**Kick-off memo: outdoor security patrol robot**

A security operator wants a self-driving robot to patrol its paved yards where guards can't be everywhere. It drives mapped routes, films all round, shows and speaks messages, flashes red and blue, and returns to its dock. The operator's own technicians keep it running on site. Plan for 100 a year.

**What it must do**
- Fit within 750 mm wide, 950 mm long and 1,300 mm high, and weigh no more than 90 kg. Carry its warning light at least 1 m up, to be seen over parked cars.
- Reach 1.4 m/s. From full speed ahead, stop within 0.5 m on dry, level paving.
- Climb, descend, stop and hold on dry ramps of 12°. Turn and reverse on wet falls of 4°.
- Keep its drive over edges and hollows of 10 mm, and turn round in a 1.8 m passage.
- Patrol for 8 hours per charge at an average of 125 W, on a 48 V system.
- Sense people all round and drops in the ground. If it touches someone, it must stop before it pushes hard.
- Have an emergency stop that works without the navigation computer.
- Withstand rain, spray and sun: IP54, -10 to +40 °C.

**The docks exist already.** Two sprung pads, each 40 mm wide, sit on the centre line 148 and 185 mm above ground and stand 30 mm out from the dock. The charger ends at 56.8 V. Allow 25 mm of sideways error.

**On site**
- A dead robot must be freed for pushing by hand, from outside, without tools.
- One technician must be able to change the battery while the robot stands on its wheels, and reach the electronics without dismantling the body.

We have machining, sheet metal, welding, printing and painting in house. Regular suppliers cover castings, forgings, extrusions, rubber, plastics, laminates, springs, gears and electronics.

The designer's answer:

**1. What the yard asks**

I assume 75 kg, with the mass centre 307 mm high and 28 mm ahead of the middle; both are estimates to be checked on scales.
- A 12° ramp pulls with 75 × 9.81 × sin 12° = 153 N. Two driven wheels of 90 mm radius need 6.9 N m each.
- A patrol needs 125 W × 8 h = 1,000 Wh.
- The upper body must bear someone pushing the head sideways until the robot tips: 736 N × 0.187 m / 1.104 m = 125 N.

**2. Two driven wheels in front, two castors behind**

Car-like steering on this 544 mm wheelbase, with 40° of lock, would sweep a circle of about 2.3 m. Four fixed driven wheels would turn on the spot and brake both ways, but scrub their tyres and need two more drives. Two driven wheels and two castors sweep a 722 mm radius.

The driven pair goes in front because hard stops happen going ahead, when load shifts forward. At a grip of 0.67 it stops at 0.6 g; tipping starts at 0.76 g. The price is climbing: on 12° the front wheels keep 44% of the weight and need a grip of 0.47. Astern, the castors swing under the robot and braking falls to 0.23 g, so it takes ramps nose first both ways.

**3. A motor that stands upright**

Between swing arm and battery there are 82 mm. The motor with brake and encoder is 102 mm long, so in line it fails before any gearing is added. A right-angle 20:1 reducer, 72 mm deep, lets it stand.
- Torque: 0.8 N m × 20 × 0.9 = 14 N m, against 6.9 needed. The peak is 40 N m; the reducer is rated for 44.
- Speed: 3,400 / 20 = 170 rpm, or 1.6 m/s.
- Brake: 1 N m on the motor is 20 N m at the wheel.

Two 6204 bearings in a turned housing carry the wheel. The dished rim puts the tyre's middle 2.7 mm outside the outer bearing's middle, so the reducer's shaft carries little of the wheel's load.

**4. Keeping both driven wheels down**

On four rigid wheels, a hollow would lift a driven one. Each drive hangs on a 210 mm arm, milled from 22.6 mm aluminium. Its coil-over acts on a 70 mm lever: 52 N/mm × 9 mm = 470 N. At the wheel the rate is 52 × (70/210)² = 5.8 N/mm, so a 10 mm hollow takes 58 N from a load of about 215 N. Rubber stops allow 16 mm down and 15 mm up.

**5. Steel frame, aluminium plates**

Rails, cross tubes and posts are 25 × 25 × 2 S235 tube, welded with laser-cut cheeks and pads. This needs no form tools at 100 a year. Belly and deck plates are 5 mm aluminium; in steel they would add about 13 kg and use up nearly all the mass allowance.

**6. An open waist for the lidar**

From a 1.2 m head, a beam 15° down meets the ground 4.5 m away. From a waist at 0.47 m it does so at 1.8 m. A central column would take the lidar's place, so four struts carry the torso round it.

Each strut is two 12 mm stainless rods, welded to a foot and a head. Under the 125 N push a rod sees about 55 N on its 96 mm offset (31 N/mm²) and 16 N sideways over 267 mm (25 N/mm²), well below the roughly 200 N/mm² of 304. Moulded ASA covers, clamped to the rods, give each strut one smooth shape. Four aluminium masts carry the head's weight down to the torso plate.

**7. Skins outside the load path**

The large shells are thermoformed ASA, 3 mm thick, and 2.8 mm for the chassis. Injection tools this large don't suit 100 a year, and laminate needs hand work on every shell. Upright walls get 2° of draft.

ASA grows more than aluminium: 368 mm × 72 × 10⁻⁶ × 40 K = 1.1 mm at each chassis screw. The shell therefore floats with 1.25 mm of play round steel sleeves.

**8. A dry box in a wet chassis**

The wheel wells open the chassis to spray, so sealing all of it is hopeless. A folded tray under the deck plate holds computer, servo drives, converter, fuses and safety relay. Foam seals, split glands, hooded vents and draining filters protect it. The deck cover has four knobs; it lifts 7 mm and slides out sideways under the lidar.

**9. Battery as a drawer**

The 51.2 V, 20 Ah pack stores 1,024 Wh. At 112 × 700 × 78 mm it passes between the reducers and lies low. Behind the rear panel, two screws hold its drawer, which slides out along the belly plate.

LiFePO4 cells mustn't be charged below 0 °C, so the pack has a 200 W heating film. Its management board gives the film the dock's current first, 200 / 56.8 = 3.5 A, and charges from 5 °C on. From -10 °C the pack takes about 10 kg × 1 kJ/kg K × 15 K = 150 kJ. Pack and belly plate, about 1 m² in all, lose at most 8 × 1 × 15 = 120 W in still air; the other 80 W warm the cells in about half an hour.

**10. Docking, stopping and pushing**

- Two copper strips, 108 mm long, accept 34 mm of sideways error with 40 mm pads. They lie 12 mm behind the bumper's face, within the pads' reach. A diode stops the battery from making them live.
- The stop button's two contacts go to a safety relay. It orders a quick stop, and 0.35 s later cuts drive torque and closes the brakes.
- Soft safety edges surround the bumper. They give 6 mm after switching; on dry, level paving a stop from 0.1 m/s takes 4 to 5 mm. Astern on a wet 4° fall, about 3 mm would pass before braking starts, then 0.1² / (2 × 0.09 × 9.81) = 5.7 mm. So the safety relay allows only 0.05 m/s astern: 1.5 + 1.4 = 2.9 mm.
- A latching lever on each brake hangs behind the front bumper and ends 34 mm below it.

**11. Leads**

Motor leads loop ahead of the motors to follow the arms. One conduit carries supply, data and signals up to the torso. Head leads have slack, so the head shell lifts off with them plugged in.

**Making**
- Tube: sawn, drilled, welded. Plates, tray, hatch and levers: laser cut, bent where needed.
- Arms: milled. Hubs, axles, rims, pins, lidar posts and head posts: turned.
- Shells: thermoformed, then routed. Camera housings, panel and vents: sintered nylon, for their undercuts without tools.
- Strut covers: injection moulded. Tyres, corner blocks and foot caps: moulded rubber.
- Bought: motors, reducers, dampers, castors, battery, electronics, sensors, screen and light bar.

**Assembly**
1. Weld and coat the frame; hang the complete drives from below.
2. Fit hangers, electronics tray, belly plate and castors.
3. Add deck plate, chassis shell and corner blocks.
4. Bolt on the struts, thread the conduit, then add the torso plate with lidar and speaker.
5. Add skirt, shelf, torso shell, head floor and head shell.
6. Close the hatch and deck cover. Slide in the battery, plug in the rear panel and screw it on.

**Check against the brief**
- Size: met, 652 × 832 × 1,176 mm. Warning light: met, above 1,118 mm.
- Mass: 75 kg estimated; to be weighed.
- Speed: met, 1.6 m/s. Stop: met at a grip of 0.67, 1.6² / (2 × 5.9) = 0.22 m after the order.
- 12° ramps: met nose first, at a grip of 0.47 or better. Wet 4° falls: met at 0.1 m/s, astern at 0.05 m/s; a grip of 0.4 leaves 0.09 g for braking astern.
- 10 mm hollows: met, 215 − 58 = 157 N stay on the wheel. 10 mm edges: met on dry paving; from a standstill they need a grip of 0.52. In the wet, at 0.4, it must back off for a run-up, to be tested; if that fails, the tyres need a compound with more wet grip. Passage: met, 1.45 m.
- Eight hours: met only by a new, full pack in mild weather, with 2% to spare; missed in frost or once the pack has aged. It needs a larger pack, sized for cold, aged cells and the scanners' draw; that costs room and mass.
- Dock: met, 34 mm of sideways error against 25, and strips set back 12 mm against the pads' 30 mm.
- Sensing all round: missed by the lidar alone, since each strut hides about 11°. Camera cover there, and drop detection, are to be tested.
- Stop on touch: met at 0.1 m/s along the sides and the front, and at 0.05 m/s astern; to be tested at the corners, where the safety edges bend tightly. Missed in turns on the spot: with the wheels at 0.1 m/s the tail swings at 0.1 × 722 / 195 = 0.37 m/s, and 11 mm pass before braking starts. There the safety relay must hold the wheels to 0.027 m/s at most; tests on wet falls must show whether that is slow enough. Missed at patrol speed: there the robot relies on lidar and cameras, which are not safety-rated. Safety-rated outdoor scanners must slow it to these speeds before it reaches anyone, in turns measured at the tail, which outruns the wheels; the scanners' places and range are to be worked out.
- Emergency stop and hand release: met.
- Battery and electronics access: met, with a pack of about 10 kg on a drawer and a cover on four knobs. Whether one technician can handle the larger pack is to be worked out with its size.
- IP54 and temperature: to be tested. Charging in frost: met in still air, if the dock can spare 3.5 A for the heating film, which is to be checked; to be tested in wind.

The narrow track is the other weak spot: about 125 N sideways at the head tips the robot, and less when the castors have swung inward. Wheels and castors must move out by up to (750 − 652) / 2 = 49 mm a side, for 736 N × 0.236 m / 1.104 m = 157 N; a push test must show whether low ballast is needed too.

The model that follows lacks the larger pack, the scanners, the wider track and the relay's limit for turns. All must be in, and the mass summed again, before release.

design.py (build123d, millimetres) builds the pieces and their assembly, and ends with product, the parts list, where each made piece names the folder of its shop programs. Its other words: bodies: what moves as one, the first standing still; joins: how the copies of a body hold; joints: a tree, each at 0 in the pose drawn; stops: copies that meet at the end of a range; loops: pins that close a linkage; couples: gears, screws, belts and cables; rolls: how it runs on the floor; springs: their two ends; cables: drawn only; order: each copy with the way it comes from, and how far; show: about six seconds of the product at work; along: threaded on before the wire is fixed; yearly: how many are made in a year; spec: the ratings, loads, sizes and flows of such a product; drives: what moves each axis. Part 1 of 5:

FILE: design.py
import functools
import math

from build123d import *

# The robot drives along +y. Its rear, with the service panel, faces -y; its right side is +x.

# ================================================================ sizes

WALL, CHASSIS_WALL = 3, 2.8
DRAFT = 2  # upright shell walls lean in to leave the forming tool
GLUE, MOULD_DRAFT = 0.1, 1  # bond line; draft of injection-moulded pieces
CLEAR = {3: 3.4, 4: 4.5, 5: 5.5, 6: 6.6, 8: 9}  # clearance holes
PITCH = {3: 0.5, 4: 0.7, 5: 0.8, 6: 1, 8: 1.25}
CLINCH = {4: (5.4, 7.9, 2), 6: (8.7, 11, 4)}  # self-clinching nuts: hole, outside, height
SIDES = (1, -1)  # right, left
CORNERS = ((1, 1), (-1, 1), (-1, -1), (1, -1))

# Chassis shell and deck cover
BODY_Z, DECK_Z, ARCH_RISE, ARCH_Y = 115, 332, 28, 290
BODY_W, BODY_L, BODY_BOW_R, BODY_R, BODY_EDGE = 604, 808, 1500, 34, 10
RIM_GAP = 2.5  # the shell hangs on the deck plate, clear of the belly plate
FLANGE_W, FLANGE_T, FLANGE_RISE, SIDE_FLANGE_YS, END_FLANGE_XS = 22, 8, 4, (-180, 300), (110, 250)  # return flanges inside the rim
RIM_PIN_D, RIM_PIN_L, RIM_PIN_COLLAR, RIM_PIN_INSET, RIM_SLOT, SIDE_PIN_YS, END_PIN_X = 6, 22, (9, 1.5), 16, (12, 6.3), (-160, 60, 280), 128
BAY_W, BAY_L, BAY_R = 424, 440, 32  # opening under the deck cover
HUMP_W, HUMP_L, HUMP_R, HUMP_LEAN, HUMP_Z, DOME_R, HUMP_EDGE = 440, 540, 120, 14, 420, 1700, 20
SCOOP_R, SCOOP_Y, SCOOP_Z, SCOOP_EDGE = 360, 335, 341, 40
COVER_W, COVER_L, COVER_CUT, COVER_R = 520, 570, (110, 85), 40
GASKET, GASKET_FREE, GASKET_W, GASKET_CROWN = 3.5, 5.5, 9, 4
KNOB_X, KNOB_Y, KNOB_Z, KNOB_PAD, KNOB_HOLE = 228, 178, 362, 52, 14
KNOB_SLEEVE, KNOB_SEAL = (12, 7, 35.2), (22, 3)  # outside, bore, length; outside, free thickness
DECK_SCREW, SHELL_PLAY = (160, 332), 1.25  # over 40 K the shell moves 1 mm on the deck plate at each screw
SHELL_SLEEVE, SHELL_PAD, PENNY_WASHER = (8, 5.6, 4.4), (15, 8, 2), (15, 5.3, 1)  # outside, bore, length
POWER_AT = (100, -368)
LAMP_Z, LAMP_H, LAMP_X, LAMP_Y, LAMP_SLANT, LAMP_MEET = 279, 24, 156, 256, 18, (291, 372)
LENS_TURN, LENS_FROM, LENS_TO, LENS_SLANT = 45, -25.5, 162.5, 15  # seen along the corner's diagonal, the way the lens goes in
MODULE, MODULE_X, MODULE_Y, MODULE_PAD = (64, 14, 5), 218, 306, 0.6  # a lamp behind each leg of a lens
PANEL_W, PANEL_Z, PANEL_TOP, PANEL_R, PANEL_GAP, PANEL_LIP = 186, 118, 303, 9, 1, 4
PANEL_SCREWS = [(x, z) for x in (-81, 81) for z in (130, 291)]
STRIP_L, STRIP_H, STRIP_T, STRIP_Y, STRIP_ZS, STRIP_PITCH = 108, 14, 6, -404, (148, 185), 80  # the dock's two contacts, 1 to 3 proud of the panel
KEY_AT, KEY_RECESS, BLANK_D = (-49, 266), 24, 21
BLANK_AT = (-KEY_AT[0], KEY_AT[1])

# Belly plate and bumper
BELLY_T, BUMPER_T, BUMPER_SPLIT = 5, 10, 290
END_BUMPER_W, SIDE_BUMPER_W = 12, 5
BELLY_Z = BODY_Z - BELLY_T
EDGE_T, EDGE_H, EDGE_Z, EDGE_LEAD = 12, 12, 102, (266, 20)  # the bumper's face is a safety edge
BELLY_EAR, EAR_BEND, BLOCK_AT, BLOCK_REACH, BLOCK_T, BLOCK_H = 12, 25, (292, 370), 48, 12, 24
BLOCK_SCREWS, BLOCK_SLEEVE_D, BLOCK_SEAT = [(308.5, 338), (262, 387.5)], 6, 20
HANGER_D, HANGER_L, HANGER_TAP = 16, 85, 16

# Welded frame
TUBE, TUBE_WALL = 25, 2
FRAME_Z = BODY_Z + HANGER_L
FRAME_TOP = FRAME_Z + TUBE
RAIL_X, CROSS_Y, CROSS_L, POST_X = 149, 333, 572, 210  # the front cross tube clears the brakes' levers, which swing ahead as the wheels drop onto their stops
RAIL_L = 2 * CROSS_Y - TUBE
PAD_T, DECK_T, DECK_W, DECK_L = 8, 5, 530, 704
DECK_PLATE_Z = DECK_Z - CHASSIS_WALL - DECK_T
POST_L = DECK_PLATE_Z - PAD_T - FRAME_TOP
CROSS_HOLE_XS, RAIL_HANGER_Y, TRAY_SCREW_YS = (-274, -78, 78, 274), -82, (-270, 170)
HANGERS = [(s * RAIL_X, RAIL_HANGER_Y) for s in SIDES] + [(x, s * CROSS_Y) for s in SIDES for x in CROSS_HOLE_XS]
CHEEK_T = 5

# Driven wheels
WHEEL_D, WHEEL_W, WHEEL_X, AXLE_Y, TYRE_EDGE, RIM_D, RIM_WALL = 180, 50, 195, 262, 13, 150, 4
AXLE_Z = WHEEL_D / 2
SIPES, SIPE_W, SIPE_DEEP, TYRE_RIB = 24, 4, 4, 10  # drain the shoulders beside a smooth middle rib
# Swing arm and coil-over
ARM_L, ARM_T, PIVOT_Z, LEVER = 210, 22.6, 106, 70  # long and low, so that a wheel's push unloads it little
PIVOT_Y = AXLE_Y - ARM_L
ARM_AXLE = (ARM_L, AXLE_Z - PIVOT_Z)
ARM_HEAD, ARM_FLAT_FROM, ARM_LEAD_IN, TONGUE_T, BUSH_D, BUSH_SEAT = 66, 145, 0.8, 10, 14, (20.5, 1)
ARM_TOP = ARM_AXLE[1] + ARM_HEAD / 2
STOP_AT, STOP_RISE, STOP_LAG, STOP_HOLE, SLEEVE_D, SLEEVE_L = 90, 6, 2, 42, 22, 23.5  # the droop stop's hole lags its pin by 2 degrees, and so clears it for 30 mm of bump
BUFFER_AT, BUFFER_D, BUFFER_TIP, BUFFER_H, BUFFER_STUD, BUMP_POST_L = 168, 30, 25, 20, 20, 36  # a 3 g bump puts 400 N, 0.8 N/mm2, on the buffer
BUMP_PAD_Z = FRAME_Z - BUMP_POST_L - PAD_T
BUFFER_EDGE = (BUFFER_AT + BUFFER_TIP / 2, BUMP_PAD_Z - BUFFER_H - PIVOT_Z)
DROOP = round(math.degrees(2 * math.asin((STOP_HOLE - SLEEVE_D) / 4 / STOP_AT)) - STOP_LAG, 2)  # 16 mm at the wheel
SWING = round(math.degrees(math.atan2(*BUFFER_EDGE[::-1]) - math.asin(ARM_TOP / math.hypot(*BUFFER_EDGE))), 2)  # 15 mm at the wheel; the buffer gives up to 10 more
PIVOT_D, PIN_D, PIN_PLAY, SHIM = 12, 8, 0.05, 1  # shims on each side in the fork, and under each clip, are picked to suit a fork of 25 +-1
PIN_GRIP = TUBE + 2 * CHEEK_T + SHIM + 0.1
DAMPER_L, SPRING_AT, SPRING_L, SPRING_FREE, SPRING_D, SPRING_WIRE, SPRING_COILS, SEAT_D = 110, 22, 58, 67, 34, 5, 5, 36  # 52 N/mm: 470 N carry a wheel's 215 N
CLEVIS_L, CLEVIS_D, CLEVIS_SLOT, CLEVIS_PIN_L, DAMPER_EYE = 40, 20, 14, 22, 22.2
# Hub, measured outward from the arm's face
HUB_X = RAIL_X + ARM_T / 2
PILOT_D, BOLT_SQUARE = 50, 49.5  # 60 mm servo flange: pilot 50, four M5 on a 70 circle
HUB_FLANGE_D, HUB_FLANGE_T, HUB_D, HUB_L, HUB_SPIGOT = 82, 8, 58, 52, 5
BEARING_D, BEARING_BORE, BEARING_W, BEARING_AT = 47, 20, 14, 11  # 6204-2RS
AXLE_SEAT, HOUSING_SEAT = BEARING_BORE + 0.01, BEARING_D - 0.01  # k5 and M7
CLIP_AT, SEAL_AT, SEAL_BORE = BEARING_AT + 2 * BEARING_W, 44.5, 30  # DIN 472 47 x 1.75; seal 30 x 47 x 7
SOCKET_D, SOCKET_FROM, SOCKET_DEEP, SHAFT_D, SHAFT_KEY = 28, -17, 25, 14, 5  # DIN 6885 key 5 x 5 on the reducer's shaft
AXLE_END, BOSS_END, DISC_AT, DISC_T, KEY_AT_AXLE, KEY_B, KEY_L = 64.5, 65, 54, 5, 52, 6, 20  # DIN 6885 A 6 x 6 x 20
WEB_AT, WHEEL_FLANGE_D, WHEEL_PILOT, WHEEL_PCD, CAP_D, CAP_T = 61, 66, 34, 52, 32, 7
# Gearmotor: 0.8 N m x 20 x 0.9 = 14 N m; 3400 rpm / 20 on a 180 wheel = 1.6 m/s
# Straight up a dry ramp of 15 degrees, each wheel gives 9 N m and needs a grip of 0.64. Only the front wheels drive and brake: at a grip of 0.67
# they stop it on the level at 0.6 g ahead, short of the 0.76 g that would tip it, but at 0.23 g astern, where the castors swing under it. So it
# takes ramps nose first both ways; its inertial unit lets it turn or back on a slope only at a creep, within 9 degrees dry and 5 wet, where 0.07 g is left.
RATIO, MOTOR_RPM, CUBE, CUBE_DEEP, MOTOR_AT, MOTOR_SQUARE, STATOR_L, BRAKE_L, ENCODER_L = 20, 3400, 64, 72, 92, 60, 58, 26, 18
ACCESS_D, ACCESS_SEAT, ACCESS_CAP = 8, 20, (11, 2, 6, 0.5)  # the hole for the clamp collar's key; its cap's head, thickness, shank and bead
# Hand release of each brake: a lever hangs ahead of the reducer, and is reached under the front bumper
CAM_D, CAM_OFF, CAM_COLLAR, CAM_END, CAM_FLATS, CAM_TAP = 8, 12, 4, 12, 9, 10
RELEASE_L, RELEASE_W, RELEASE_HEAD, RELEASE_T, RELEASE_TAB, RELEASE_TURN, RELEASE_SPLAY = 187, 16, 24, 3, 20, 20, 5

# Castors
CASTOR_D, CASTOR_W, CASTOR_X, CASTOR_Y, TRAIL = 160, 40, 176, -242, 40
CASTOR_H, CASTOR_PLATE, CASTOR_HOLES, CASTOR_ROOM = FRAME_Z - PAD_T, (120, 100), (96, 76), 118

# Battery and electronics
BATTERY, BATTERY_Y, BATTERY_R = (112, 700, 78), 40, 12  # slim enough to pass the service opening, and to lie between the reducers
BATTERY_HOLES = [(s * 40, y) for s in SIDES for y in (-320, -120, 120, 320)]
BATTERY_TRAY_T, TAIL_BEND, TAIL_WINDOW, TAIL_SCREW_X, WING, WING_TAPER = 4, 5, (84, 50, 47), 40, 7, 30  # the window's width, height and middle
RIVET_NUT, TAIL_WASHER = (9, 14, 13, 1.5), (12, 6.4, 1.6)  # shank, length, head, its thickness; ISO 7089
GUIDE, GUIDE_AT, GUIDE_REBATE, GUIDE_LEAD_IN, GUIDE_HOLES = (20, 240, 10), (58, 60), (5.5, 4.4), 55, [(13, y) for y in (-105, 0, 105)]
BATTERY_SOCKETS = {"power": (10, 40, 22, 12), "CAN": (32, 40, 12, 12)}  # on its rear face: x, height, width, height
SHEET = 2
TRAY_W, TRAY_L, TRAY_Y, TRAY_H, TRAY_NOTCH = 480, 504, -53, 95, 2  # its front wall clears the motors, which lean back as the wheels rise
FLOOR_Z = FRAME_TOP + SHEET
BAY_GLAND, FLOOR_GLAND, PANEL_SOCKET, PANEL_SOCKET_AT = 25, (190, 38), (20, 20, 12), ("rear", -17, 260)  # M25 x 1.5; the socket's thread, and its length outside and inside
WALL_GLANDS = {"motor": [("front", s * 24, 296) for s in SIDES], "battery": [("rear", 14, 284)], "lamp": [(wall, -180, 290) for wall in ("right", "left")]}
GLAND_BORES = {"motor": [(0, 3, 6), (0, -4, 4)], "battery": [(-4, 0, 8), (4, -3, 4), (4, 3, 4)], "lamp": [(4, 0, 4), (-4, 0, 4)], "floor": [(0, -4, 6.3), (4, 4, 3), (-4, 4, 3)]}  # x, y, diameter
FAN, FAN_T, FAN_PITCH, FAN_Z, VENT_YS = 80, 25, 71.5, 274, {"left": -30, "right": 110}  # air comes in on the left
VENT, VENT_SLOTS, VENT_SLOT, VENT_HOLES, VENT_EAR = 76, 9, 6, (106, 56), 4
HOOD, HOOD_WALL, FILTER_BOX, FILTER_AT, FILTER_SLOT, FILTER_FALL = (88, 106, 30), 2.5, (88, 86, 50), 30, 7, 6
# bought boxes: width, length, height; the holes in their base flanges; where they stand; their sockets (x, y, width, length)
COMPUTER = dict(size=(190, 130, 58), holes=(202, 100), at=[(0, -20)], fins=16, sockets={"12 V": (20, -54, 16, 14), "CAN": (50, -54, 16, 14), "Ethernet": (80, -54, 16, 14), "USB": (0, 54, 16, 14)})
DRIVE = dict(size=(80, 120, 36), holes=(60, 132), at=[(80, 120), (-80, 120)], fins=7,
             sockets={"plus": (-26, -48, 12, 12), "minus": (-10, -48, 12, 12), "CAN out": (10, -48, 12, 12), "CAN in": (26, -48, 12, 12), "motor": (0, 50, 34, 12), "encoder": (0, 34, 22, 10), "STO": (26, 34, 12, 10),
                      "speed": (-26, -34, 12, 10), "link": (0, -34, 22, 10)})
CHOPPER = dict(size=(50, 80, 26), holes=(44, 92), at=[(152, 106)], fins=4, sockets={"link": (0, -26, 22, 12), "resistor": (10, 26, 22, 12)})
RESISTOR = dict(size=(140, 60, 30), holes=(153, 44), at=[(170, -38)], fins=12, sockets={"lead": (20, 22, 14, 14)})  # on the belly plate, its heat sink
CONVERTER = dict(size=(62, 140, 36), holes=(0, 152), at=[(-187, 105)], fins=5, sockets={"plus": (-21, -58, 12, 12), "minus": (-5, -58, 12, 12), "12 V": (17, -58, 20, 12), "on": (17, -40, 12, 10)})
CONTACTOR = dict(size=(44, 64, 52), holes=(0, 76), at=[(20, -155)], sockets={"fuse": (0, -10), "load": (0, 10)})
PRECHARGE = dict(size=(30, 60, 28), holes=(0, 72), at=[(-28, -155)], sockets={"in": (0, -4, 12, 10), "out": (0, 18, 12, 10), "coil": (0, -22, 12, 10)})
DIODE = dict(size=(36, 64, 30), holes=(0, 76), at=[(-186, -150)], fins=3, sockets={"in": (0, -24, 14, 12), "out": (0, 24, 14, 12)})
SAFETY = dict(size=(70, 100, 34), holes=(0, 112), at=[(170, -45)],
              sockets={"board": (-14, -38, 26, 12), "mirror": (20, -38, 12, 12), "edge 1": (20, -4, 12, 12), "edge 2": (20, -20, 12, 12), "STO 1": (-4, 36, 12, 12), "STO 2": (-22, 36, 12, 12),
                       "speed 1": (-4, 18, 12, 12), "speed 2": (-22, 18, 12, 12), "CAN in": (-22, -20, 12, 12), "CAN out": (-22, -2, 12, 12)})
FUSE = dict(size=(100, 44, 30), holes=(0, 56), at=[(-105, -135)],
            sockets={"battery": (38, 0, 12, 22), "drives": (14, -11, 14, 12), "converter": (-10, -11, 14, 12), "dock": (-34, -11, 14, 12), **{f"minus {k}": (32 - 16 * k, 11, 12, 12) for k in range(1, 5)}})
IMU = dict(size=(44, 44, 22), holes=(0, 56), at=[(0, 100)], sockets={"USB": (0, -12, 12, 10)})
TRAY_UNITS = (COMPUTER, DRIVE, CHOPPER, CONVERTER, CONTACTOR, PRECHARGE, DIODE, SAFETY, FUSE, IMU)  # every screw and plug lies under the bay's opening
BOARD_W, BOARD_L, BOARD_T, BOARD_HOLES, BOARD_AT, STANDOFF, STANDOFF_D = 130, 90, 1.6, (120, 80), (125, -160), 10, 4.2
REAR_PLUGS = ("drive coil", "precharge", "fan", "lamp 2", "lamp 3", "power button", "lamp 4", "lamp 1")
BOARD_PLUGS = {"supply": (-38, 34), "computer": (-16, 34), "torso": (6, 34), "computer CAN": (28, 35), "drive CAN": (43, 35), "head": (56, 0), "safety relay": (-57, 1.25), **{name: (13 * k - 46, -36) for k, name in enumerate(REAR_PLUGS)}}

# Struts: +y of a strut's own frame points out of its corner
FOOT_AT, STRUT_YAW, STRUT_LEAN, KNEE_Z, ELBOW_Z = (222, 303), 35, 33, 415, 563
ROD_D, ROD_PITCH, ROD_BEND, LUG_T = 12, 30, 24, 8
FOOT_Z = DECK_PLATE_Z + DECK_T
FOOT_W, FOOT_BACK, FOOT_BOLT, FOOT_BOLT_PITCH, FOOT_ROOM = 54, 15, 30, 22, 1.5
TOP_BOLT, TOP_BOLT_PITCH = -23, 28
SHROUD_W, SHROUD_R, SHROUD_BACK, SHROUD_FRONT, INLAY_W, INLAY_FROM, INLAY_TO, INLAY_ROOM = 68, 24, -4, 24, 40, 9, 182, 0.5
CLAMP_YS, CLAMP = (45, 135), (44, 20, 3)
CLAMP_SPOTS = [(0, y) for y in CLAMP_YS]
FOOT_CAP_D, FOOT_CAP_H, FOOT_CAP_BRIM = 48, 22, 11
CONDUIT_D, CONDUIT_FOOT, CONDUIT_TOP, CONDUIT_BEND = 25, (199, -271), (80, -140), 40
FITTING_THREAD, FITTING_H, FITTING_SOCKET = 25, 30, 18  # M25 x 1.5
FITTING_GASKET, FITTING_SEAT = 2, 1.6  # free and squeezed
HARNESS = {"signal": (5, -6.8), "supply": (7, -0.5), "data": (6, 6.3)}  # each lead's diameter, and its place aside of the conduit's middle

# Lidar and speaker, under the torso
LIDAR_D, LIDAR_H, LIDAR_Z, LIDAR_PLATE_T, LIDAR_POST_D, LIDAR_BOLTS = 103, 72, 436, 4, 8, 30
LIDAR_POSTS = [(a * 37, b * 50) for a, b in CORNERS]  # each in line with a strut, so that they hide no more than the struts do
DRUM_D, DRUM_H, DRUM_SCREW_X, SPEAKER_PITCH, SPEAKER_AT = 98, 74, 42, 53, 12
SPEAKER_SEAL, SPEAKER_SEAT = (66, 57, 2), 1.4  # outside, bore, free thickness; squeezed
LIDAR_CABLE_AT, SPEAKER_CABLE_AT, SPLIT_GLAND, GLAND = (0, -84), (0, 13), 20, 12  # M20 and M12 x 1.5
# Behind the skirt's rim a depth camera at each end sees kerbs, feet and drops from 0.3 m beyond the bumper
GROUND_EYE, GROUND_EYE_Y, GROUND_EYE_TILT, GROUND_EYE_PITCH, GROUND_SOCKET, GROUND_SOCKET_D = (72, 30, 20), 185, 35, 58, (14, 0), 14

# Skirt, torso and neck
SKIRT_Z, SKIRT_CREASE, SKIRT_TOP, WAIST_TOP = 585, 626, 656, 688
SKIRT_W, SKIRT_L, SKIRT_R, SKIRT_INSET = 424, 532, 42, 32
WAIST_W, WAIST_L, WAIST_R, WAIST_OPENING = 322, 418, 26, (276, 320, 20)
TORSO_Z, SHOULDER_Z, NECK_TOP = WAIST_TOP, 885, 965
TORSO_W, TORSO_L, SHOULDER_W, SHOULDER_L, TORSO_R = 350, 454, 244, 286, 22
NECK_W, NECK_L, NECK_R, NECK_OPENING = 160, 252, 22, (64, 130, 16)
SONAR_X, SONAR_Z, SONAR_D = 16, 608, 11
MIC_HOLES, MIC_HOLE_D = [(a * 17, b * 16) for a, b in CORNERS], 5
MIC_AT = (24, 139)  # on the right flank: along the robot, and up the slope
SCREEN_W, SCREEN_H, SCREEN_T, SCREEN_AT, SCREEN_VIEW, VESA = 244, 166, 18, 133, (218, 137), 75  # 10.1 inch; VESA 75
HATCH_FROM, HATCH_TO, HATCH_HALF, HATCH_T, HATCH_RIM, HATCH_FRAME_T, HATCH_SEAL = 17, 197, (147, 102), 1.5, 20, 4, (6, 4.5)
HATCH_SCREWS = [(-90, 187), (0, 187), (90, 187), (-114, 107), (114, 107), (-128, 27), (0, 27), (128, 27)]
# Inside the torso
TORSO_PLATE_T, SHELF_T, SHELF_OPENING = 4, 2, (120, 140, 16)  # a driver reaches the screws of speaker and lidar through it
SKIRT_SEAL, SKIRT_GAP, SHELF_SEAL, SHELF_SQUEEZE = 4, 2.8, (6, 5), 1.5
TORSO_PLATE_TOP = WAIST_TOP - WALL - HANGER_L
TORSO_PLATE_Z = TORSO_PLATE_TOP - TORSO_PLATE_T
SPACER_AT, MAST_AT, MAST, MAST_BORE, MAST_TAP = (132, 180), (50, 92), 20, 5, 20
MAST_L = NECK_TOP - WALL - TORSO_PLATE_TOP
SWITCH = dict(size=(70, 128, 28), holes=(0, 140), at=[(100, 9)], sockets={"12 V": (0, -55, 12, 10), **{k + 1: (36 * (k % 2) - 18, 18 * (k // 2) - 37, 14, 12) for k in range(12)}})
AMPLIFIER = dict(size=(60, 70, 24), holes=(0, 82), at=[(-100, 40)], fins=4, sockets={"Ethernet": (15, -27, 16, 10), "speaker": (-15, -27, 16, 10), "microphone": (15, 27, 16, 10), "sonar": (-15, 27, 16, 10)})
TERMINALS = dict(size=(44, 60, 30), holes=(56, 0), at=[(-100, -42)], sockets={k + 1: (11 - 22 * (k // 3), 18 * (k % 3) - 18, 14, 12) for k in range(6)})
SHELF_UNITS = (SWITCH, AMPLIFIER, TERMINALS)

# Head
HEAD_FOOT, HEAD_RIM, HEAD_TOP = 979, 970, 1104  # the shell's sizes hold at its foot; its rim laps the tray below that
HEAD_TRAY, HEAD_TRAY_TOP, HEAD_SEAL, HEAD_SEAL_Z, HEAD_DRAIN, DRAIN_D = (354, 399, 7), 982, (5, 6), 974, (166, 189), 3  # the gap of 3.5 squeezes the seal by 30%
HEAD_W, HEAD_L, HEAD_TOP_W, HEAD_CROWN, HEAD_EDGE = 366, 412, 334, 36, 12
EYE_X, EYE_UP, EYE_W, EYE_H, EYE_R, EYE_DEEP = 106, 45, 78, 68, 7, 11  # heights run up each face from the foot
SIDE_EYE_Y, SIDE_EYE_UP, SIDE_EYE_D = -114, 42, 56
REAR_UP, BOSS_D, BOSS_OUT, BOSS_HOLE, TWIN_PITCH, TWIN_D, STOP_X, RESET_X = 57, 72, 26, 62, 31, 24, -84, 82
BAR_L, BAR_W, BAR_H, BAR_RISE, BAR_COLOUR_L, BAR_SCREW, BAR_LEANS = 356, 104, 52, 14, 148, (96, 64), (26, 12)
CAMERA_HOLES, CAMERA_BACK = 34, 24  # board camera 38 x 38 with an M12 lens
HEAD_PLATE, HEAD_POST_D, HEAD_SPIGOT, ROUTER_Y, ROUTER_PITCH = (330, 376, 3), 14, (10, WALL), 148, 76
HEAD_FLOOR = NECK_TOP + WALL + HEAD_PLATE[2]
HEAD_POST_L = HEAD_TOP - HEAD_FLOOR


# ================================================================ helpers


def tan(degrees):
    return math.tan(math.radians(degrees))


def sin(degrees):
    return math.sin(math.radians(degrees))


def cos(degrees):
    return math.cos(math.radians(degrees))


def level(z):
    return Plane.XY.offset(z)


def top_edges(builder):
    return builder.faces().sort_by(Axis.Z)[-1].edges()


def four(x, y):
    return [(a * x, b * y) for a, b in CORNERS]


def pattern(across, along):
    """The holes of a rectangle, or the two of a line."""
    return sorted(set(four(across / 2, along / 2)))


def unit_holes(unit):
    return [(x + u, y + v) for x, y in unit["at"] for u, v in pattern(*unit["holes"])]


def rounded(points, radius=0):
    """A polygon with round corners; a third number is that corner's own radius."""
    with BuildSketch() as shape:
        with BuildLine():
            Polyline(*[p[:2] for p in points], close=True)
        make_face()
        for p in points:
            if r := p[2] if len(p) > 2 else radius:
                fillet(shape.vertices().sort_by_distance((*p[:2], 0))[0], r)
    face = shape.face()
    return face if face.normal_at().Z > 0 else -face


def turned(points):
    """A solid about Z from its section (radius, z)."""
    with BuildPart() as part:
        with BuildSketch(Plane.XZ):
            with BuildLine():
                Polyline(*points, close=True)
            make_face()
        revolve(axis=Axis.Z)
    return part.part


def rounds(spots, d, z0, z1, plane=Plane.XY, mode=Mode.ADD):
    """Round bosses from z0 to z1 in the part being built."""
    with Locations(*[plane.location * Pos(*spot, (z0 + z1) / 2) for spot in spots]):
        Cylinder(d / 2, abs(z1 - z0), mode=mode)


def holes(spots, d, z0=-30, z1=30, plane=Plane.XY):
    rounds(spots, d, z0, z1, plane, Mode.SUBTRACT)


def block(size, z, spot=(0, 0), mode=Mode.ADD):
    """A box that stands on z in the part being built."""
    with Locations((*spot, z + size[2] / 2)):
        Box(*size, mode=mode)


def tapped_ends(length, thread, deep):
    """A blind tapped hole in each end of a post."""
    for z, way in ((0, 1), (length, -1)):
        holes(MIDDLE, thread, z, z + way * deep)
        holes(MIDDLE, thread - PITCH[thread], z, z + way * (deep + 3 * PITCH[thread]))


def at(origin, z=(0, 0, 1), x=None):
    return Plane(origin, x or ((1, 0, 0) if abs(z[0]) < 0.9 else (0, 0, 1)), z).location


MIDDLE = [(0, 0)]
UP, DOWN, AHEAD, BACK, RIGHT, LEFT = (0, 0, 1), (0, 0, -1), (0, 1, 0), (0, -1, 0), (1, 0, 0), (-1, 0, 0)
OVER = Rot(180, 0, 0)

SIDE_LEAN = math.degrees(math.atan2((TORSO_W - SHOULDER_W) / 2, SHOULDER_Z - TORSO_Z))
END_LEAN = math.degrees(math.atan2((TORSO_L - SHOULDER_L) / 2, SHOULDER_Z - TORSO_Z))
HEAD_LEAN = math.degrees(math.atan2((HEAD_W - HEAD_TOP_W) / 2, HEAD_TOP - HEAD_FOOT))


def flank(way, reach, z, lean):
    """A leaning outer face: x runs to the right of someone who looks at it, y up the slope, z outward."""
    return Plane((way[0] * reach, way[1] * reach, z), (-way[1], way[0], 0), (way[0] * cos(lean), way[1] * cos(lean), sin(lean)))


TORSO_FRONT, TORSO_REAR = (flank(way, TORSO_L / 2, TORSO_Z, END_LEAN) for way in (AHEAD, BACK))
TORSO_RIGHT = flank(RIGHT, TORSO_W / 2, TORSO_Z, SIDE_LEAN)
SKIRT_FRONT = flank(AHEAD, SKIRT_L / 2, SKIRT_Z, DRAFT)
HEAD_FRONT, HEAD_REAR = (flank(way, HEAD_L / 2, HEAD_FOOT, DRAFT) for way in (AHEAD, BACK))
HEAD_SIDES = {s: flank((s, 0), HEAD_W / 2, HEAD_FOOT, HEAD_LEAN) for s in SIDES}
BODY_SIDES = {s: flank((s, 0), BODY_W / 2, BODY_Z, DRAFT) for s in SIDES}
BODY_REAR, BODY_CORNER = flank(BACK, 0, 0, 0), flank((sin(LENS_TURN), cos(LENS_TURN)), 0, 0, 0)
STRUTS = [Pos(a * FOOT_AT[0], b * FOOT_AT[1]) * Rot(0, 0, -a * (STRUT_YAW if b > 0 else 180 - STRUT_YAW)) for a, b in CORNERS]
SLOPE = Plane((0, 0, KNEE_Z), LEFT, (0, cos(STRUT_LEAN), sin(STRUT_LEAN)))  # y runs up the rods from the knee, z outward
STRUT_RUN = (ELBOW_Z - KNEE_Z) * tan(STRUT_LEAN)
RODS = [(s * ROD_PITCH / 2, 0) for s in SIDES]
FOOT_BOLTS = [tuple((strut * Pos(s * FOOT_BOLT_PITCH / 2, FOOT_BOLT)).position)[:2] for strut in STRUTS for s in SIDES]
TOP_BOLTS = [tuple((strut * Pos(s * TOP_BOLT_PITCH / 2, TOP_BOLT - STRUT_RUN)).position)[:2] for strut in STRUTS for s in SIDES]


def rear_skin(x, z):
    """How far the chassis' bowed rear lies behind the middle."""
    return BODY_L / 2 - BODY_BOW_R + math.sqrt((BODY_BOW_R - (z - BODY_Z) * tan(DRAFT)) ** 2 - x**2)


# ================================================================ outer bodies
# Each takes an inset t: 0 gives the skin, WALL the room inside and the forming tool. drop carries it on below the rim.


@functools.cache
def body_plan(t):
    """The chassis from above: straight sides, bowed ends."""
    with BuildSketch() as plan:
        Rectangle(BODY_W - 2 * t, 2 * BODY_L)
        for end in (-1, 1):
            with Locations((0, end * (BODY_L / 2 - BODY_BOW_R))):
                Circle(BODY_BOW_R - t, mode=Mode.INTERSECT)
        fillet(plan.vertices(), BODY_R - t)
    return plan.sketch


def arch_section(t):
    """All that lies under the deck, from the side: flat at both ends, arched between them."""
    radius = ((ARCH_Y / 2) ** 2 + (ARCH_RISE / 2) ** 2) / ARCH_RISE
    turn = (ARCH_Y / 2 * (1 - t / radius), DECK_Z + ARCH_RISE - radius + (radius - ARCH_RISE / 2) * (1 - t / radius))
    with BuildSketch() as section:
        with BuildLine():
            ThreePointArc((-turn[0], turn[1]), (0, DECK_Z + ARCH_RISE - t), turn)
            for end in (-1, 1):
                RadiusArc((end * turn[0], turn[1]), (end * ARCH_Y, DECK_Z - t), -end * (radius + t))
            Polyline((ARCH_Y, DECK_Z - t), (BODY_L, DECK_Z - t), (BODY_L, 0), (-BODY_L, 0), (-BODY_L, DECK_Z - t), (-ARCH_Y, DECK_Z - t))
        make_face()
    return section.sketch


@functools.cache
def arch(t):
    with BuildPart() as block:
        with BuildSketch(Plane.YZ):
            add(arch_section(t))
        extrude(amount=BODY_W, both=True)
    return block.part


@functools.cache
def chassis_body(t, drop=0):
    with BuildPart() as body:
        extrude(level(BODY_Z - drop) * body_plan(t - drop * tan(DRAFT)), amount=DECK_Z + 2 * ARCH_RISE - BODY_Z + drop, taper=DRAFT)
        add(arch(t), mode=Mode.INTERSECT)
        deck = [f for f in body.faces() if f.normal_at().Z > 0.9]
        fillet([e for f in deck for e in f.edges() if sum(e in g.edges() for g in deck) == 1], max(BODY_EDGE - t, 2))
    return body.part


@functools.cache
def hump_body(t):
    """The crowned middle of the deck, scooped at both ends for the lidar's low beams."""
    foot, side = DECK_Z - 10, t / cos(HUMP_LEAN)
    with BuildPart() as body:
        with BuildSketch(level(foot)):
            RectangleRounded(HUMP_W - 2 * side, HUMP_L - 2 * side, HUMP_R - side)
        extrude(amount=HUMP_Z + 10 - foot, taper=HUMP_LEAN)
        with Locations((0, 0, HUMP_Z - DOME_R)):
            Sphere(DOME_R - t, rotation=(0, 90, 180), mode=Mode.INTERSECT)
        with Locations(*[(0, end * SCOOP_Y, SCOOP_Z + SCOOP_R) for end in (-1, 1)]):
            Sphere(SCOOP_R + t, rotation=(90, 0, 90), mode=Mode.SUBTRACT)
        balls = body.faces().filter_by(GeomType.SPHERE)
        fillet([e for e in body.edges() if sum(e in f.edges() for f in balls) == 2], SCOOP_EDGE - t)
        walls = [f for f in body.faces() if f.bounding_box().min.Z < foot + 1]
        fillet([e for f in walls for e in f.edges() if sum(e in g.edges() for g in walls) == 1], HUMP_EDGE - t)
    return body.part


@functools.cache
def skirt_body(t, drop=0):
    slope = math.degrees(math.atan2(SKIRT_INSET, SKIRT_TOP - SKIRT_CREASE))
    crease = SKIRT_CREASE - t * tan((slope + DRAFT) / 2) * cos(DRAFT) - t * sin(DRAFT)
    out = drop * tan(DRAFT) - t
    with BuildPart() as body:
        with BuildSketch(level(SKIRT_Z - drop)):
            RectangleRounded(SKIRT_W + 2 * out, SKIRT_L + 2 * out, SKIRT_R + out)
        extrude(amount=crease - SKIRT_Z + drop, taper=DRAFT)
        extrude(body.faces().sort_by(Axis.Z)[-1], amount=SKIRT_TOP - t - crease, taper=slope)
        fillet([e for e in body.edges() if e.bounding_box().size.Z < 0.01 and e.center().Z > SKIRT_Z + 1], 9 - t)
        with BuildSketch(level(SKIRT_TOP - 10)):
            RectangleRounded(WAIST_W - 2 * t, WAIST_L - 2 * t, WAIST_R - t)
        extrude(amount=WAIST_TOP - t - SKIRT_TOP + 10, taper=DRAFT)
        fillet(top_edges(body), 7 - t)
    return body.part


@functools.cache
def torso_body(t, drop=0):
    with BuildPart() as body:
        for z in (TORSO_Z - 30, SHOULDER_Z - t):
            with BuildSketch(level(z)):
                Rectangle(TORSO_W - 2 * ((z - TORSO_Z) * tan(SIDE_LEAN) + t / cos(SIDE_LEAN)), TORSO_L - 2 * ((z - TORSO_Z) * tan(END_LEAN) + t / cos(END_LEAN)))
        loft()
        fillet([e for e in body.edges() if e.bounding_box().size.Z > 1], TORSO_R - t)
        fillet(top_edges(body), 10 - t)
        split(bisect_by=level(TORSO_Z - drop))
        with BuildSketch(level(SHOULDER_Z - 10)):
            RectangleRounded(NECK_W - 2 * t, NECK_L - 2 * t, NECK_R - t)
        extrude(amount=NECK_TOP - t - SHOULDER_Z + 10, taper=DRAFT)
        fillet(top_edges(body), 7 - t)
    return body.part


@functools.cache
def head_body(t, drop=0):
    with BuildPart() as body:
        for z in (HEAD_FOOT - 30, HEAD_TOP - t):
            with BuildSketch(level(z)):
                Rectangle(HEAD_W - 2 * ((z - HEAD_FOOT) * tan(HEAD_LEAN) + t / cos(HEAD_LEAN)), HEAD_L - 2 * ((z - HEAD_FOOT) * tan(DRAFT) + t))
        loft()
        fillet(top_edges(body).filter_by(Axis.Y), HEAD_CROWN - t)
        ends = body.faces().sort_by(Axis.Y)
        fillet([e for f in (ends[0], ends[-1]) for e in f.edges() if e.center().Z > HEAD_FOOT], HEAD_EDGE - t)
        split(bisect_by=level(HEAD_RIM - drop))
    return body.part


@functools.cache
def tray_body(t, rise=0):
    """The head's underside."""
    top, out = HEAD_TRAY_TOP + rise, rise * tan(DRAFT) - t
    with BuildPart() as body:
        with BuildSketch(level(top)):
            RectangleRounded(HEAD_TRAY[0] + 2 * out, HEAD_TRAY[1] + 2 * out, HEAD_TRAY[2] + out)
        extrude(amount=NECK_TOP + t - top, taper=DRAFT)
        fillet(body.faces().sort_by(Axis.Z)[0].edges(), 6 - t)
    return body.part


@functools.cache
def cover_body(t):
    """The hump and the knobs' pads, on a brim that follows the deck."""
    with BuildPart() as pad:
        with BuildSketch(level(DECK_Z - 5)):
            with Locations((-KNOB_PAD / 2, 0)):
                SlotCenterToCenter(KNOB_PAD, KNOB_PAD - 2 * t / cos(8))
        extrude(amount=KNOB_Z - t - DECK_Z + 5, taper=8)
        fillet(top_edges(pad), 5 - t)
    with BuildPart() as body:
        add(arch(t - WALL - GASKET))
        add(hump_body(t))
        with Locations(*[Pos(x, y) * Rot(0, 0, math.degrees(math.atan2(y / 6, x))) for x, y in four(KNOB_X, KNOB_Y)]):
            add(pad.part)
    return body.part


# ================================================================ MIG welded frame, hangers and deck plate


def square_tube(length):
    with BuildPart() as tube:
        with BuildSketch():
            RectangleRounded(TUBE, TUBE, 1.5 * TUBE_WALL)
            RectangleRounded(TUBE - 2 * TUBE_WALL, TUBE - 2 * TUBE_WALL, 0.5 * TUBE_WALL, mode=Mode.SUBTRACT)
        extrude(amount=length / 2, both=True)
    return tube.part


TRAY_PILOT, BOLT_ACCESS = 3.8, 11  # the hangers' bolts drop through the upper wall and clamp the lower


def make_long_rail():
    with BuildPart() as rail:
        add(square_tube(RAIL_L), rotation=(90, 0, 0))
        holes([(0, RAIL_HANGER_Y)], CLEAR[6])
        holes([(0, RAIL_HANGER_Y)], BOLT_ACCESS, 0, TUBE)
        holes([(0, y) for y in TRAY_SCREW_YS], TRAY_PILOT, 0, TUBE)
    return rail.part


CROSS_HOLES, RIVET_NUT_HOLES = [(x, 0) for x in CROSS_HOLE_XS], pattern(2 * TAIL_SCREW_X, 0)


def make_cross_tube():
    with BuildPart() as tube:
        add(square_tube(CROSS_L), rotation=(0, 90, 0))
        holes(CROSS_HOLES, CLEAR[6])
        holes(CROSS_HOLES, BOLT_ACCESS, 0, TUBE)
        holes(RIVET_NUT_HOLES, RIVET_NUT[0], 0, TUBE, BODY_REAR)
    return tube.part


def make_corner_post():
    return square_tube(POST_L)


PAD_BOLTS = [(x - POST_X, y - CROSS_Y) for x, y in FOOT_BOLTS[:2]]


def make_post_pad():
    """Caps a post, and takes the deck plate's screw and a strut's two bolts."""
    with BuildPart() as pad:
        extrude(rounded([(-19, -27), (52, -27), (52, 19), (-19, 19)], 8), amount=PAD_T / 2, both=True)
        holes(PAD_BOLTS, 8)
        holes(MIDDLE, 5)
    return pad.part


def make_castor_pad():
    half, rear = CASTOR_PLATE[0] / 2 + 2, -CROSS_Y - CASTOR_Y - 6
    with BuildPart() as pad:
        extrude(rounded([(-half, 52), (-half, -52), (-48, rear), (48, rear), (half, -52), (half, 52)], 10), amount=PAD_T)
        holes(pattern(*CASTOR_HOLES), 8)
        holes(MIDDLE, 64)
    return pad.part


def make_bump_post():
    return square_tube(BUMP_POST_L)


def make_bump_pad():
    """Caps a post under the rail, and takes the stud of the arm's buffer."""
    with BuildPart() as pad:
        with BuildSketch():
            RectangleRounded(BUFFER_D, BUFFER_D, 4)
        extrude(amount=PAD_T)
        holes(MIDDLE, 8)
    return pad.part


STOP_PIN, STOP_WINDOW = ((STOP_AT * cos(turn), STOP_AT * sin(turn)) for turn in (STOP_RISE, STOP_RISE - STOP_LAG))
DAMPER_PIN = (-DAMPER_L, LEVER)
CHEEK_HOLES = {(0, 0): PIVOT_D, STOP_PIN: PIVOT_D, DAMPER_PIN: PIN_D}


def make_cheek():
    """Carries the arm's pivot, its stop pin and the coil-over's rear eye; the origin is the pivot."""
    top, bridge, rear = FRAME_TOP - PIVOT_Z - 7, FRAME_Z - PIVOT_Z - 2, -DAMPER_L
    with BuildPart() as cheek:
        extrude(rounded([(-16, -18), (STOP_AT + 17, -7), (STOP_AT + 17, 28), (70, top), (rear - 14, top), (rear - 14, LEVER - 14), (rear + 13, LEVER - 14), (rear + 13, bridge), (-16, bridge)], 6), amount=CHEEK_T / 2, both=True)
        for spot, d in CHEEK_HOLES.items():
            holes([spot], d)
    return cheek.part


def tube(d, bore, length):
    with BuildPart() as sleeve:
        rounds(MIDDLE, d, 0, length)
        holes(MIDDLE, bore, 0, length)
    return sleeve.part


def make_hanger():
    """Hangs the belly plate under the frame, and carries the skirt over the torso plate."""
    return post(HANGER_D, HANGER_L, 6, HANGER_TAP)


def post(d, length, thread, deep, spigot=None):
    with BuildPart() as bar:
        rounds(MIDDLE, d, 0, length - (spigot[1] if spigot else 0))
        if spigot:
            rounds(MIDDLE, spigot[0], 0, length)
        ends = bar.faces().sort_by(Axis.Z)
        chamfer(ends[0].edges() + ends[-1].edges(), 0.5)
        tapped_ends(length, thread, deep)
    return bar.part


DECK_SINK, BAY_FRONT = 11.2, 192
BAY_SEAL, BAY_SEAL_GAP, FILLER_X, FILLER_L, FILLER_T = (6, 4), 2.8, 246, 428, 8


def make_deck_filler():  # the adhesive fairs its blunt ends
    """Stands on the deck plate, under the shell's arch, for the bay's seal to press on."""
    with BuildPart() as filler:
        with BuildSketch():
            add(Pos(0, -FOOT_Z) * arch_section(CHASSIS_WALL + BAY_SEAL_GAP))
            Rectangle(FILLER_L, ARCH_RISE, align=(Align.CENTER, Align.MIN), mode=Mode.INTERSECT)
        extrude(amount=FILLER_T / 2, both=True)
    return filler.part


def make_bay_seal():  # a hollow profile, soft enough not to lift the shell; drawn solid
    """Under the shell, round the bay: spray from the wheels and rain from the struts' feet stay outside it."""
    width, free = BAY_SEAL
    with BuildPart() as seal:
        with BuildSketch(level(FOOT_Z - free)):
            Rectangle(2 * FILLER_X + width, BAY_L + 4 + 2 * width)
            Rectangle(2 * FILLER_X - width, BAY_L + 4, mode=Mode.SUBTRACT)
        extrude(amount=2 * ARCH_RISE)
        add(arch(CHASSIS_WALL), mode=Mode.INTERSECT)
        add(arch(CHASSIS_WALL + free), mode=Mode.SUBTRACT)
    return seal.part


def make_deck_plate():
    rear = 2 - BAY_L / 2
    with BuildPart() as plate:
        with BuildSketch():
            RectangleRounded(DECK_W, DECK_L, 24)
            with Locations((0, (BAY_FRONT + rear) / 2)):  # the opening ends behind the tray's front wall
                RectangleRounded(BAY_W - 4, BAY_FRONT - rear, BAY_R - 2, mode=Mode.SUBTRACT)
        extrude(amount=DECK_T)
        holes(FOOT_BOLTS, CLEAR[8])
        holes([CONDUIT_FOOT], FITTING_THREAD + 0.5)
        holes(four(KNOB_X, KNOB_Y), CLINCH[6][0])
        holes(four(*DECK_SCREW), 5)
        with Locations(*[(x, y, DECK_T) for x, y in four(POST_X, CROSS_Y)]):
            CounterSinkHole(CLEAR[5] / 2, DECK_SINK / 2, counter_sink_angle=90)
    return plate.part


# ================================================================ drive unit

ARM_BOLTS = [(ARM_AXLE[0] + x, ARM_AXLE[1] + y) for x, y in pattern(BOLT_SQUARE, BOLT_SQUARE)]
ARM_HEEL, ARM_CREST = (-16, -13), (12, LEVER + 12)
DOWEL_HOLE = PIN_D - 0.02


def arm_outline():
    (x, y), half = ARM_AXLE, ARM_HEAD / 2
    return rounded([ARM_HEEL, (x - half, y - half), (x + half, y - half), (x + half, ARM_TOP), (ARM_FLAT_FROM, ARM_TOP, 20), ARM_CREST, (-ARM_CREST[0], ARM_CREST[1])], 10)


def tongue_relief():
    """Where the lever is thinned to enter the clevis."""
    return rounded([(-40, LEVER - 16), (17, LEVER - 16, 8), (17, LEVER + 30), (-40, LEVER + 30)])


def make_swing_arm():
    """The bushes' flanges lie flush in it, so that it enters its fork with 1 mm to spare on each side."""
    with BuildPart() as arm:
        extrude(arm_outline(), amount=ARM_T / 2, both=True)
        chamfer([e for f in arm.faces().filter_by(Axis.Z) for e in f.edges()], ARM_LEAD_IN)
        for s in SIDES:
            extrude(Pos(0, 0, s * TONGUE_T / 2) * tongue_relief(), amount=s * ARM_T, mode=Mode.SUBTRACT)
            holes(MIDDLE, BUSH_SEAT[0], s * (ARM_T / 2 - BUSH_SEAT[1]), s * ARM_T)
        holes([ARM_AXLE], PILOT_D)  # H7: centres reducer and hub housing on each other
        holes(MIDDLE, BUSH_D)
        chamfer([e for e in arm.edges().filter_by(GeomType.CIRCLE) if e.is_closed and round(2 * e.radius, 1) in (PILOT_D, BUSH_D)], 0.4)
        holes([(0, LEVER)], DOWEL_HOLE)
        holes([STOP_WINDOW], STOP_HOLE)
        holes(ARM_BOLTS, CLEAR[5])
    return arm.part


HUB_OUTSIDE = [(PILOT_D / 2 - 0.5, -HUB_SPIGOT), (PILOT_D / 2 - 0.02, 0.5 - HUB_SPIGOT), (PILOT_D / 2 - 0.02, 0), (HUB_FLANGE_D / 2, 0), (HUB_FLANGE_D / 2, HUB_FLANGE_T), (HUB_D / 2, HUB_FLANGE_T), (HUB_D / 2, HUB_L - 1), (HUB_D / 2 - 1, HUB_L)]
HUB_INSIDE = [(BEARING_D / 2 + 0.5, HUB_L), (HOUSING_SEAT / 2, HUB_L - 1), (HOUSING_SEAT / 2, BEARING_AT), (20.5, BEARING_AT), (20.5, -HUB_SPIGOT)]
CLIP_GROOVE, CLIP_SLOT = 49.5, 1.85


def make_hub_housing():
    with BuildPart() as hub:
        add(turned(HUB_OUTSIDE + HUB_INSIDE))
        holes(MIDDLE, CLIP_GROOVE, CLIP_AT, CLIP_AT + CLIP_SLOT)
        holes(pattern(BOLT_SQUARE, BOLT_SQUARE), CLEAR[5])
    return hub.part


AXLE_OUTSIDE = [(SOCKET_D / 2 - 0.5, SOCKET_FROM), (SOCKET_D / 2, SOCKET_FROM + 0.5), (SOCKET_D / 2, BEARING_AT), (AXLE_SEAT / 2, BEARING_AT), (AXLE_SEAT / 2, AXLE_END - 1), (BEARING_BORE / 2 - 1, AXLE_END)]
AXLE_SOCKET = [(SHAFT_D / 2 + 0.4, SOCKET_FROM), (SHAFT_D / 2, SOCKET_FROM + 0.4), (SHAFT_D / 2, SOCKET_FROM + SOCKET_DEEP)]
AXLE_TAP, KEYSEAT_DEEP, SOCKET_KEY_TO, SOCKET_KEY_L, HUB_KEY_TO = 18, 3.5, 9.3, 20, 12.8
RUN_OUT_AT, RUN_OUT_D = (0, SOCKET_FROM + SOCKET_KEY_L), 6


def make_axle():
    with BuildPart() as axle:
        add(turned([(0, SOCKET_FROM), *AXLE_OUTSIDE, (0, AXLE_END)]))
        add(turned([(0, SOCKET_FROM), *AXLE_SOCKET, (0, SOCKET_FROM + SOCKET_DEEP)]), mode=Mode.SUBTRACT)
        block((SOCKET_KEY_TO, SHAFT_KEY, SOCKET_KEY_L), SOCKET_FROM, (SOCKET_KEY_TO / 2, 0), Mode.SUBTRACT)
        holes([RUN_OUT_AT], RUN_OUT_D, 0, SOCKET_D, Plane.YZ)  # the blind keyway's tool and chips run out into it
        with BuildSketch(Plane((BEARING_BORE / 2 - KEYSEAT_DEEP, 0, KEY_AT_AXLE), UP, RIGHT)):
            SlotOverall(KEY_L, KEY_B)
        extrude(amount=KEY_B, mode=Mode.SUBTRACT)
        holes(MIDDLE, 8, AXLE_END - AXLE_TAP, AXLE_END)
        holes(MIDDLE, 6.8, AXLE_END - AXLE_TAP - 4, AXLE_END)
    return axle.part


TYRE_AT = WHEEL_X - HUB_X
RIM_FROM, RIM_TO = 2 * TYRE_AT - DISC_AT - DISC_T, DISC_AT + DISC_T
WHEEL_SCREWS = [(x * cos(45), y * sin(45)) for x, y in pattern(WHEEL_PCD, WHEEL_PCD)]
WHEEL_HUB_BOSS = [(SEAL_BORE / 2 - 1.2, CLIP_AT), (SEAL_BORE / 2, CLIP_AT + 3), (SEAL_BORE / 2, DISC_AT), (WHEEL_FLANGE_D / 2, DISC_AT), (WHEEL_FLANGE_D / 2, WEB_AT)]
WHEEL_HUB_PILOT = [(WHEEL_PILOT / 2 - 0.55, BOSS_END), (WHEEL_PILOT / 2 - 0.05, BOSS_END - 0.5), (WHEEL_PILOT / 2 - 0.05, WEB_AT)]
WHEEL_HUB_BORE = [(BEARING_BORE / 2 + 0.5, CLIP_AT), (AXLE_SEAT / 2 + 0.015, CLIP_AT + 0.5), (AXLE_SEAT / 2 + 0.015, BOSS_END)]
RIM_INSIDE = [(RIM_D / 2 - RIM_WALL, RIM_FROM), (RIM_D / 2 - RIM_WALL, DISC_AT), (42, DISC_AT), (36, WEB_AT), (WHEEL_PILOT / 2 + 0.5, WEB_AT), (WHEEL_PILOT / 2, WEB_AT + 0.5), (WHEEL_PILOT / 2, BOSS_END)]
RIM_FACE = [(38, BOSS_END), (44, RIM_TO), (RIM_D / 2 - 1, RIM_TO), (RIM_D / 2, RIM_TO - 1)]
RIM_BARREL = [(RIM_D / 2 - 1, RIM_FROM), (RIM_D / 2, RIM_FROM + 1)]

def make_wheel_hub():
    """Keyed to the axle; it clamps the bearings' inner rings, and the seal's lip runs on its boss."""
    with BuildPart() as hub:
        add(turned(WHEEL_HUB_BOSS + WHEEL_HUB_PILOT[::-1] + WHEEL_HUB_BORE[::-1]))
        block((HUB_KEY_TO, KEY_B, BOSS_END), CLIP_AT, (HUB_KEY_TO / 2, 0), Mode.SUBTRACT)
        holes(WHEEL_SCREWS, 6, DISC_AT, WEB_AT)
    return hub.part


def make_wheel_rim():
    """Dished, so that the tyre runs over the bearings."""
    with BuildPart() as rim:
        add(turned(RIM_INSIDE + RIM_FACE + RIM_BARREL[::-1]))
        holes(WHEEL_SCREWS, CLEAR[6], WEB_AT, BOSS_END)
    return rim.part


def make_tyre():
    with BuildPart() as tyre:
        with BuildSketch(Plane.XZ):
            add(rounded([(RIM_D / 2 + 0.05, -WHEEL_W / 2, 1), (WHEEL_D / 2, -WHEEL_W / 2), (WHEEL_D / 2, WHEEL_W / 2), (RIM_D / 2 + 0.05, WHEEL_W / 2, 1)], TYRE_EDGE))
        revolve(axis=Axis.Z)
        for s in SIDES:
            with Locations((0, 0, s * (TYRE_RIB + WHEEL_W) / 2)), PolarLocations(WHEEL_D / 2, SIPES, 90 * (1 + s) / SIPES):
                Box(2 * SIPE_DEEP, SIPE_W, WHEEL_W, mode=Mode.SUBTRACT)
    return tyre.part


CAP_OUTSIDE = [(CAP_D / 2, 0), (CAP_D / 2, CAP_T - 2), (CAP_D / 2 - 2, CAP_T)]
CAP_SINK = 17.9


def make_hub_cap():
    return turned([(CLEAR[8] / 2, 0), *CAP_OUTSIDE, (CAP_SINK / 2, CAP_T), (CLEAR[8] / 2, CAP_T - (CAP_SINK - CLEAR[8]) / 2)])


E_CLIP = {PIVOT_D: (9, 18.5, 1.1), PIN_D: (6, 12, 0.7)}  # DIN 6799: groove, outside, thickness
PIN_HEAD, PIN_TAIL = 3, 4.5


def pin_outline(d):
    r, end = (d - PIN_PLAY) / 2, PIN_GRIP + PIN_TAIL
    return [(d / 2 + 2.5, -PIN_HEAD), (d / 2 + 2.5, 0), (r, 0), (r, end - 0.8), (r - 0.8, end)]


def headed_pin(d):
    groove, _, clip = E_CLIP[d]
    with BuildPart() as pin:
        add(turned([(0, -PIN_HEAD), *pin_outline(d), (0, PIN_GRIP + PIN_TAIL)]))
        holes(MIDDLE, d + 1, PIN_GRIP, PIN_GRIP + clip + 0.05)
        rounds(MIDDLE, groove, PIN_GRIP, PIN_GRIP + clip + 0.05)
    return pin.part


def make_pivot_pin():
    return headed_pin(PIVOT_D)


def make_cheek_pin():
    return headed_pin(PIN_D)


def make_stop_sleeve():
    """Ends the arm's droop: a hanging wheel and its spring put 430 N, 1.6 N/mm2, on it."""
    with BuildPart() as sleeve:
        rounds(MIDDLE, SLEEVE_D, -SLEEVE_L / 2, SLEEVE_L / 2)
        holes(MIDDLE, PIVOT_D)
    return sleeve.part


def make_buffer_stud():
    return turned([(0, -2), (BUFFER_D / 2, -2), (BUFFER_D / 2, 0), (4, 0), (4, BUFFER_STUD - 0.6), (3.4, BUFFER_STUD), (0, BUFFER_STUD)])


def make_bump_buffer():
    """Ends the arm's rise, close behind the axle."""
    return turned([(0, -BUFFER_H), (BUFFER_TIP / 2, -BUFFER_H), (BUFFER_D / 2, -2), (0, -2)])


def make_coil_spring():  # drawn as the tube that its coils fill
    with BuildPart() as spring:
        rounds(MIDDLE, SPRING_D, 0, SPRING_L)
        holes(MIDDLE, SPRING_D - 2 * SPRING_WIRE, 0, SPRING_L)
    return spring.part


CLEVIS_EYE, CLEVIS_GAP, CLEVIS_HOLE = DAMPER_L - SPRING_AT - SPRING_L, TONGUE_T + 0.4, PIN_D + 0.05
CLEVIS_OUTSIDE = [(SEAT_D / 2, 0), (SEAT_D / 2, 4), (CLEVIS_D / 2, 4), (CLEVIS_D / 2, CLEVIS_L - 1), (CLEVIS_D / 2 - 1, CLEVIS_L)]


def make_spring_clevis():
    """Screws onto the damper's rod and seats the spring."""
    with BuildPart() as clevis:
        add(turned([(4, 0), *CLEVIS_OUTSIDE, (4, CLEVIS_L)]))
        block((CLEVIS_GAP, SEAT_D, CLEVIS_L), CLEVIS_SLOT, mode=Mode.SUBTRACT)
        holes([(0, CLEVIS_EYE)], CLEVIS_HOLE, plane=Plane.YZ)
    return clevis.part


def make_damper_body():
    with BuildPart() as body:
        rounds(MIDDLE, 18, -DAMPER_EYE / 2, DAMPER_EYE / 2, Plane.YZ)
        rounds(MIDDLE, 14, 5, SPRING_AT)
        rounds(MIDDLE, SEAT_D, SPRING_AT - 4, SPRING_AT)
        rounds(MIDDLE, 22, SPRING_AT, 66)
        holes(MIDDLE, 16, 24, 62)
        holes(MIDDLE, 10.1, 60, 66)
        holes(MIDDLE, PIN_D, plane=Plane.YZ)
    return body.part


def make_damper_rod():
    seat = SPRING_AT + SPRING_L
    return turned([(0, 40), (7.95, 40), (7.95, 46), (5, 46), (5, seat), (4, seat), (4, seat + 12), (0, seat + 12)])


MOTOR_FACE = Plane((MOTOR_AT, 0, -CUBE_DEEP / 2), AHEAD, RIGHT)


def make_reducer_case():
    """Right-angle reducer: z is the output, x points up to the motor."""
    with BuildPart() as case:
        block((CUBE, CUBE, CUBE_DEEP), -CUBE_DEEP)
        fillet(case.edges().filter_by(Axis.Z), 6)
        rounds(MIDDLE, PILOT_D - 0.04, 0, 3)
        rounds(MIDDLE, MOTOR_SQUARE - 2, CUBE / 2 - MOTOR_AT, -14, MOTOR_FACE)
        with BuildSketch(MOTOR_FACE):
            RectangleRounded(MOTOR_SQUARE, MOTOR_SQUARE, 5)
        extrude(amount=-14)
        holes(MIDDLE, PILOT_D, -3.5, 0, MOTOR_FACE)
        holes(MIDDLE, 22.1, 10 - MOTOR_AT, 0, MOTOR_FACE)
        holes(MIDDLE, 36, -31.1, -16.9, MOTOR_FACE)
        access = Plane(MOTOR_FACE.location * COLLAR_SCREW.location)  # for the collar's key
        holes(MIDDLE, ACCESS_D, 0, MOTOR_SQUARE, access)
        holes(MIDDLE, ACCESS_CAP[0] + 1, ACCESS_SEAT, MOTOR_SQUARE, access)
        holes(MIDDLE, 30.1, -62.1, -5.9)
        holes(MIDDLE, 17.1, -6, 3)
        holes(pattern(BOLT_SQUARE, BOLT_SQUARE), 5, -13, 0)
        holes(pattern(BOLT_SQUARE, BOLT_SQUARE), 5, -12, 0, MOTOR_FACE)
    return case.part


def make_reducer_cap():
    """Its bead shuts the key's hole against the tyre's spray."""
    r, (head, t, deep, bead) = ACCESS_D / 2, ACCESS_CAP
    return turned([(0, -deep), (r - bead, -deep), (r + bead, -deep / 2), (r, bead - deep / 2), (r, 0), (head / 2, 0), (head / 2, t), (0, t)])


def make_reducer_output():
    with BuildPart() as shaft:
        add(turned([(0, -62), (15, -62), (15, -6), (8.5, -6), (8.5, 4), (SHAFT_D / 2 - 0.01, 4), (SHAFT_D / 2 - 0.01, 27.5), (SHAFT_D / 2 - 0.5, 28), (0, 28)]))
        block((5, SHAFT_KEY - 0.02, 16), 7, (6.5, 0))
    return shaft.part


COLLAR_SCREW = Plane((12, 3, -24), RIGHT, AHEAD)


def make_reducer_input():
    """A slit collar grips the motor's shaft; the pinion's end lies at the output."""
    end = 15.3 - MOTOR_AT
    with BuildPart() as shaft:
        add(turned([(0, end), (11, end), (11, -31), (17.5, -31), (17.5, -17), (SHAFT_D / 2, -17), (SHAFT_D / 2, -31), (0, -31)]))
        block((20, 1.5, 14), -31, (10, 0), Mode.SUBTRACT)
        holes(MIDDLE, 4, -13, -3, COLLAR_SCREW)
        holes(MIDDLE, CLEAR[4], -3, 0, COLLAR_SCREW)
        holes(MIDDLE, 7.6, 0, 20, COLLAR_SCREW)
    return shaft.part


def motor_section(z0, z1):
    """The motor's square body, fluted at the corners for its screws."""
    with BuildPart() as body:
        block((MOTOR_SQUARE, MOTOR_SQUARE, z1 - z0), z0)
        with Locations(*[(x, y, z0) for x, y in four(MOTOR_SQUARE / 2, MOTOR_SQUARE / 2)]):
            Cylinder(13.5, 2 * (z1 - z0), mode=Mode.SUBTRACT)
    return body.part
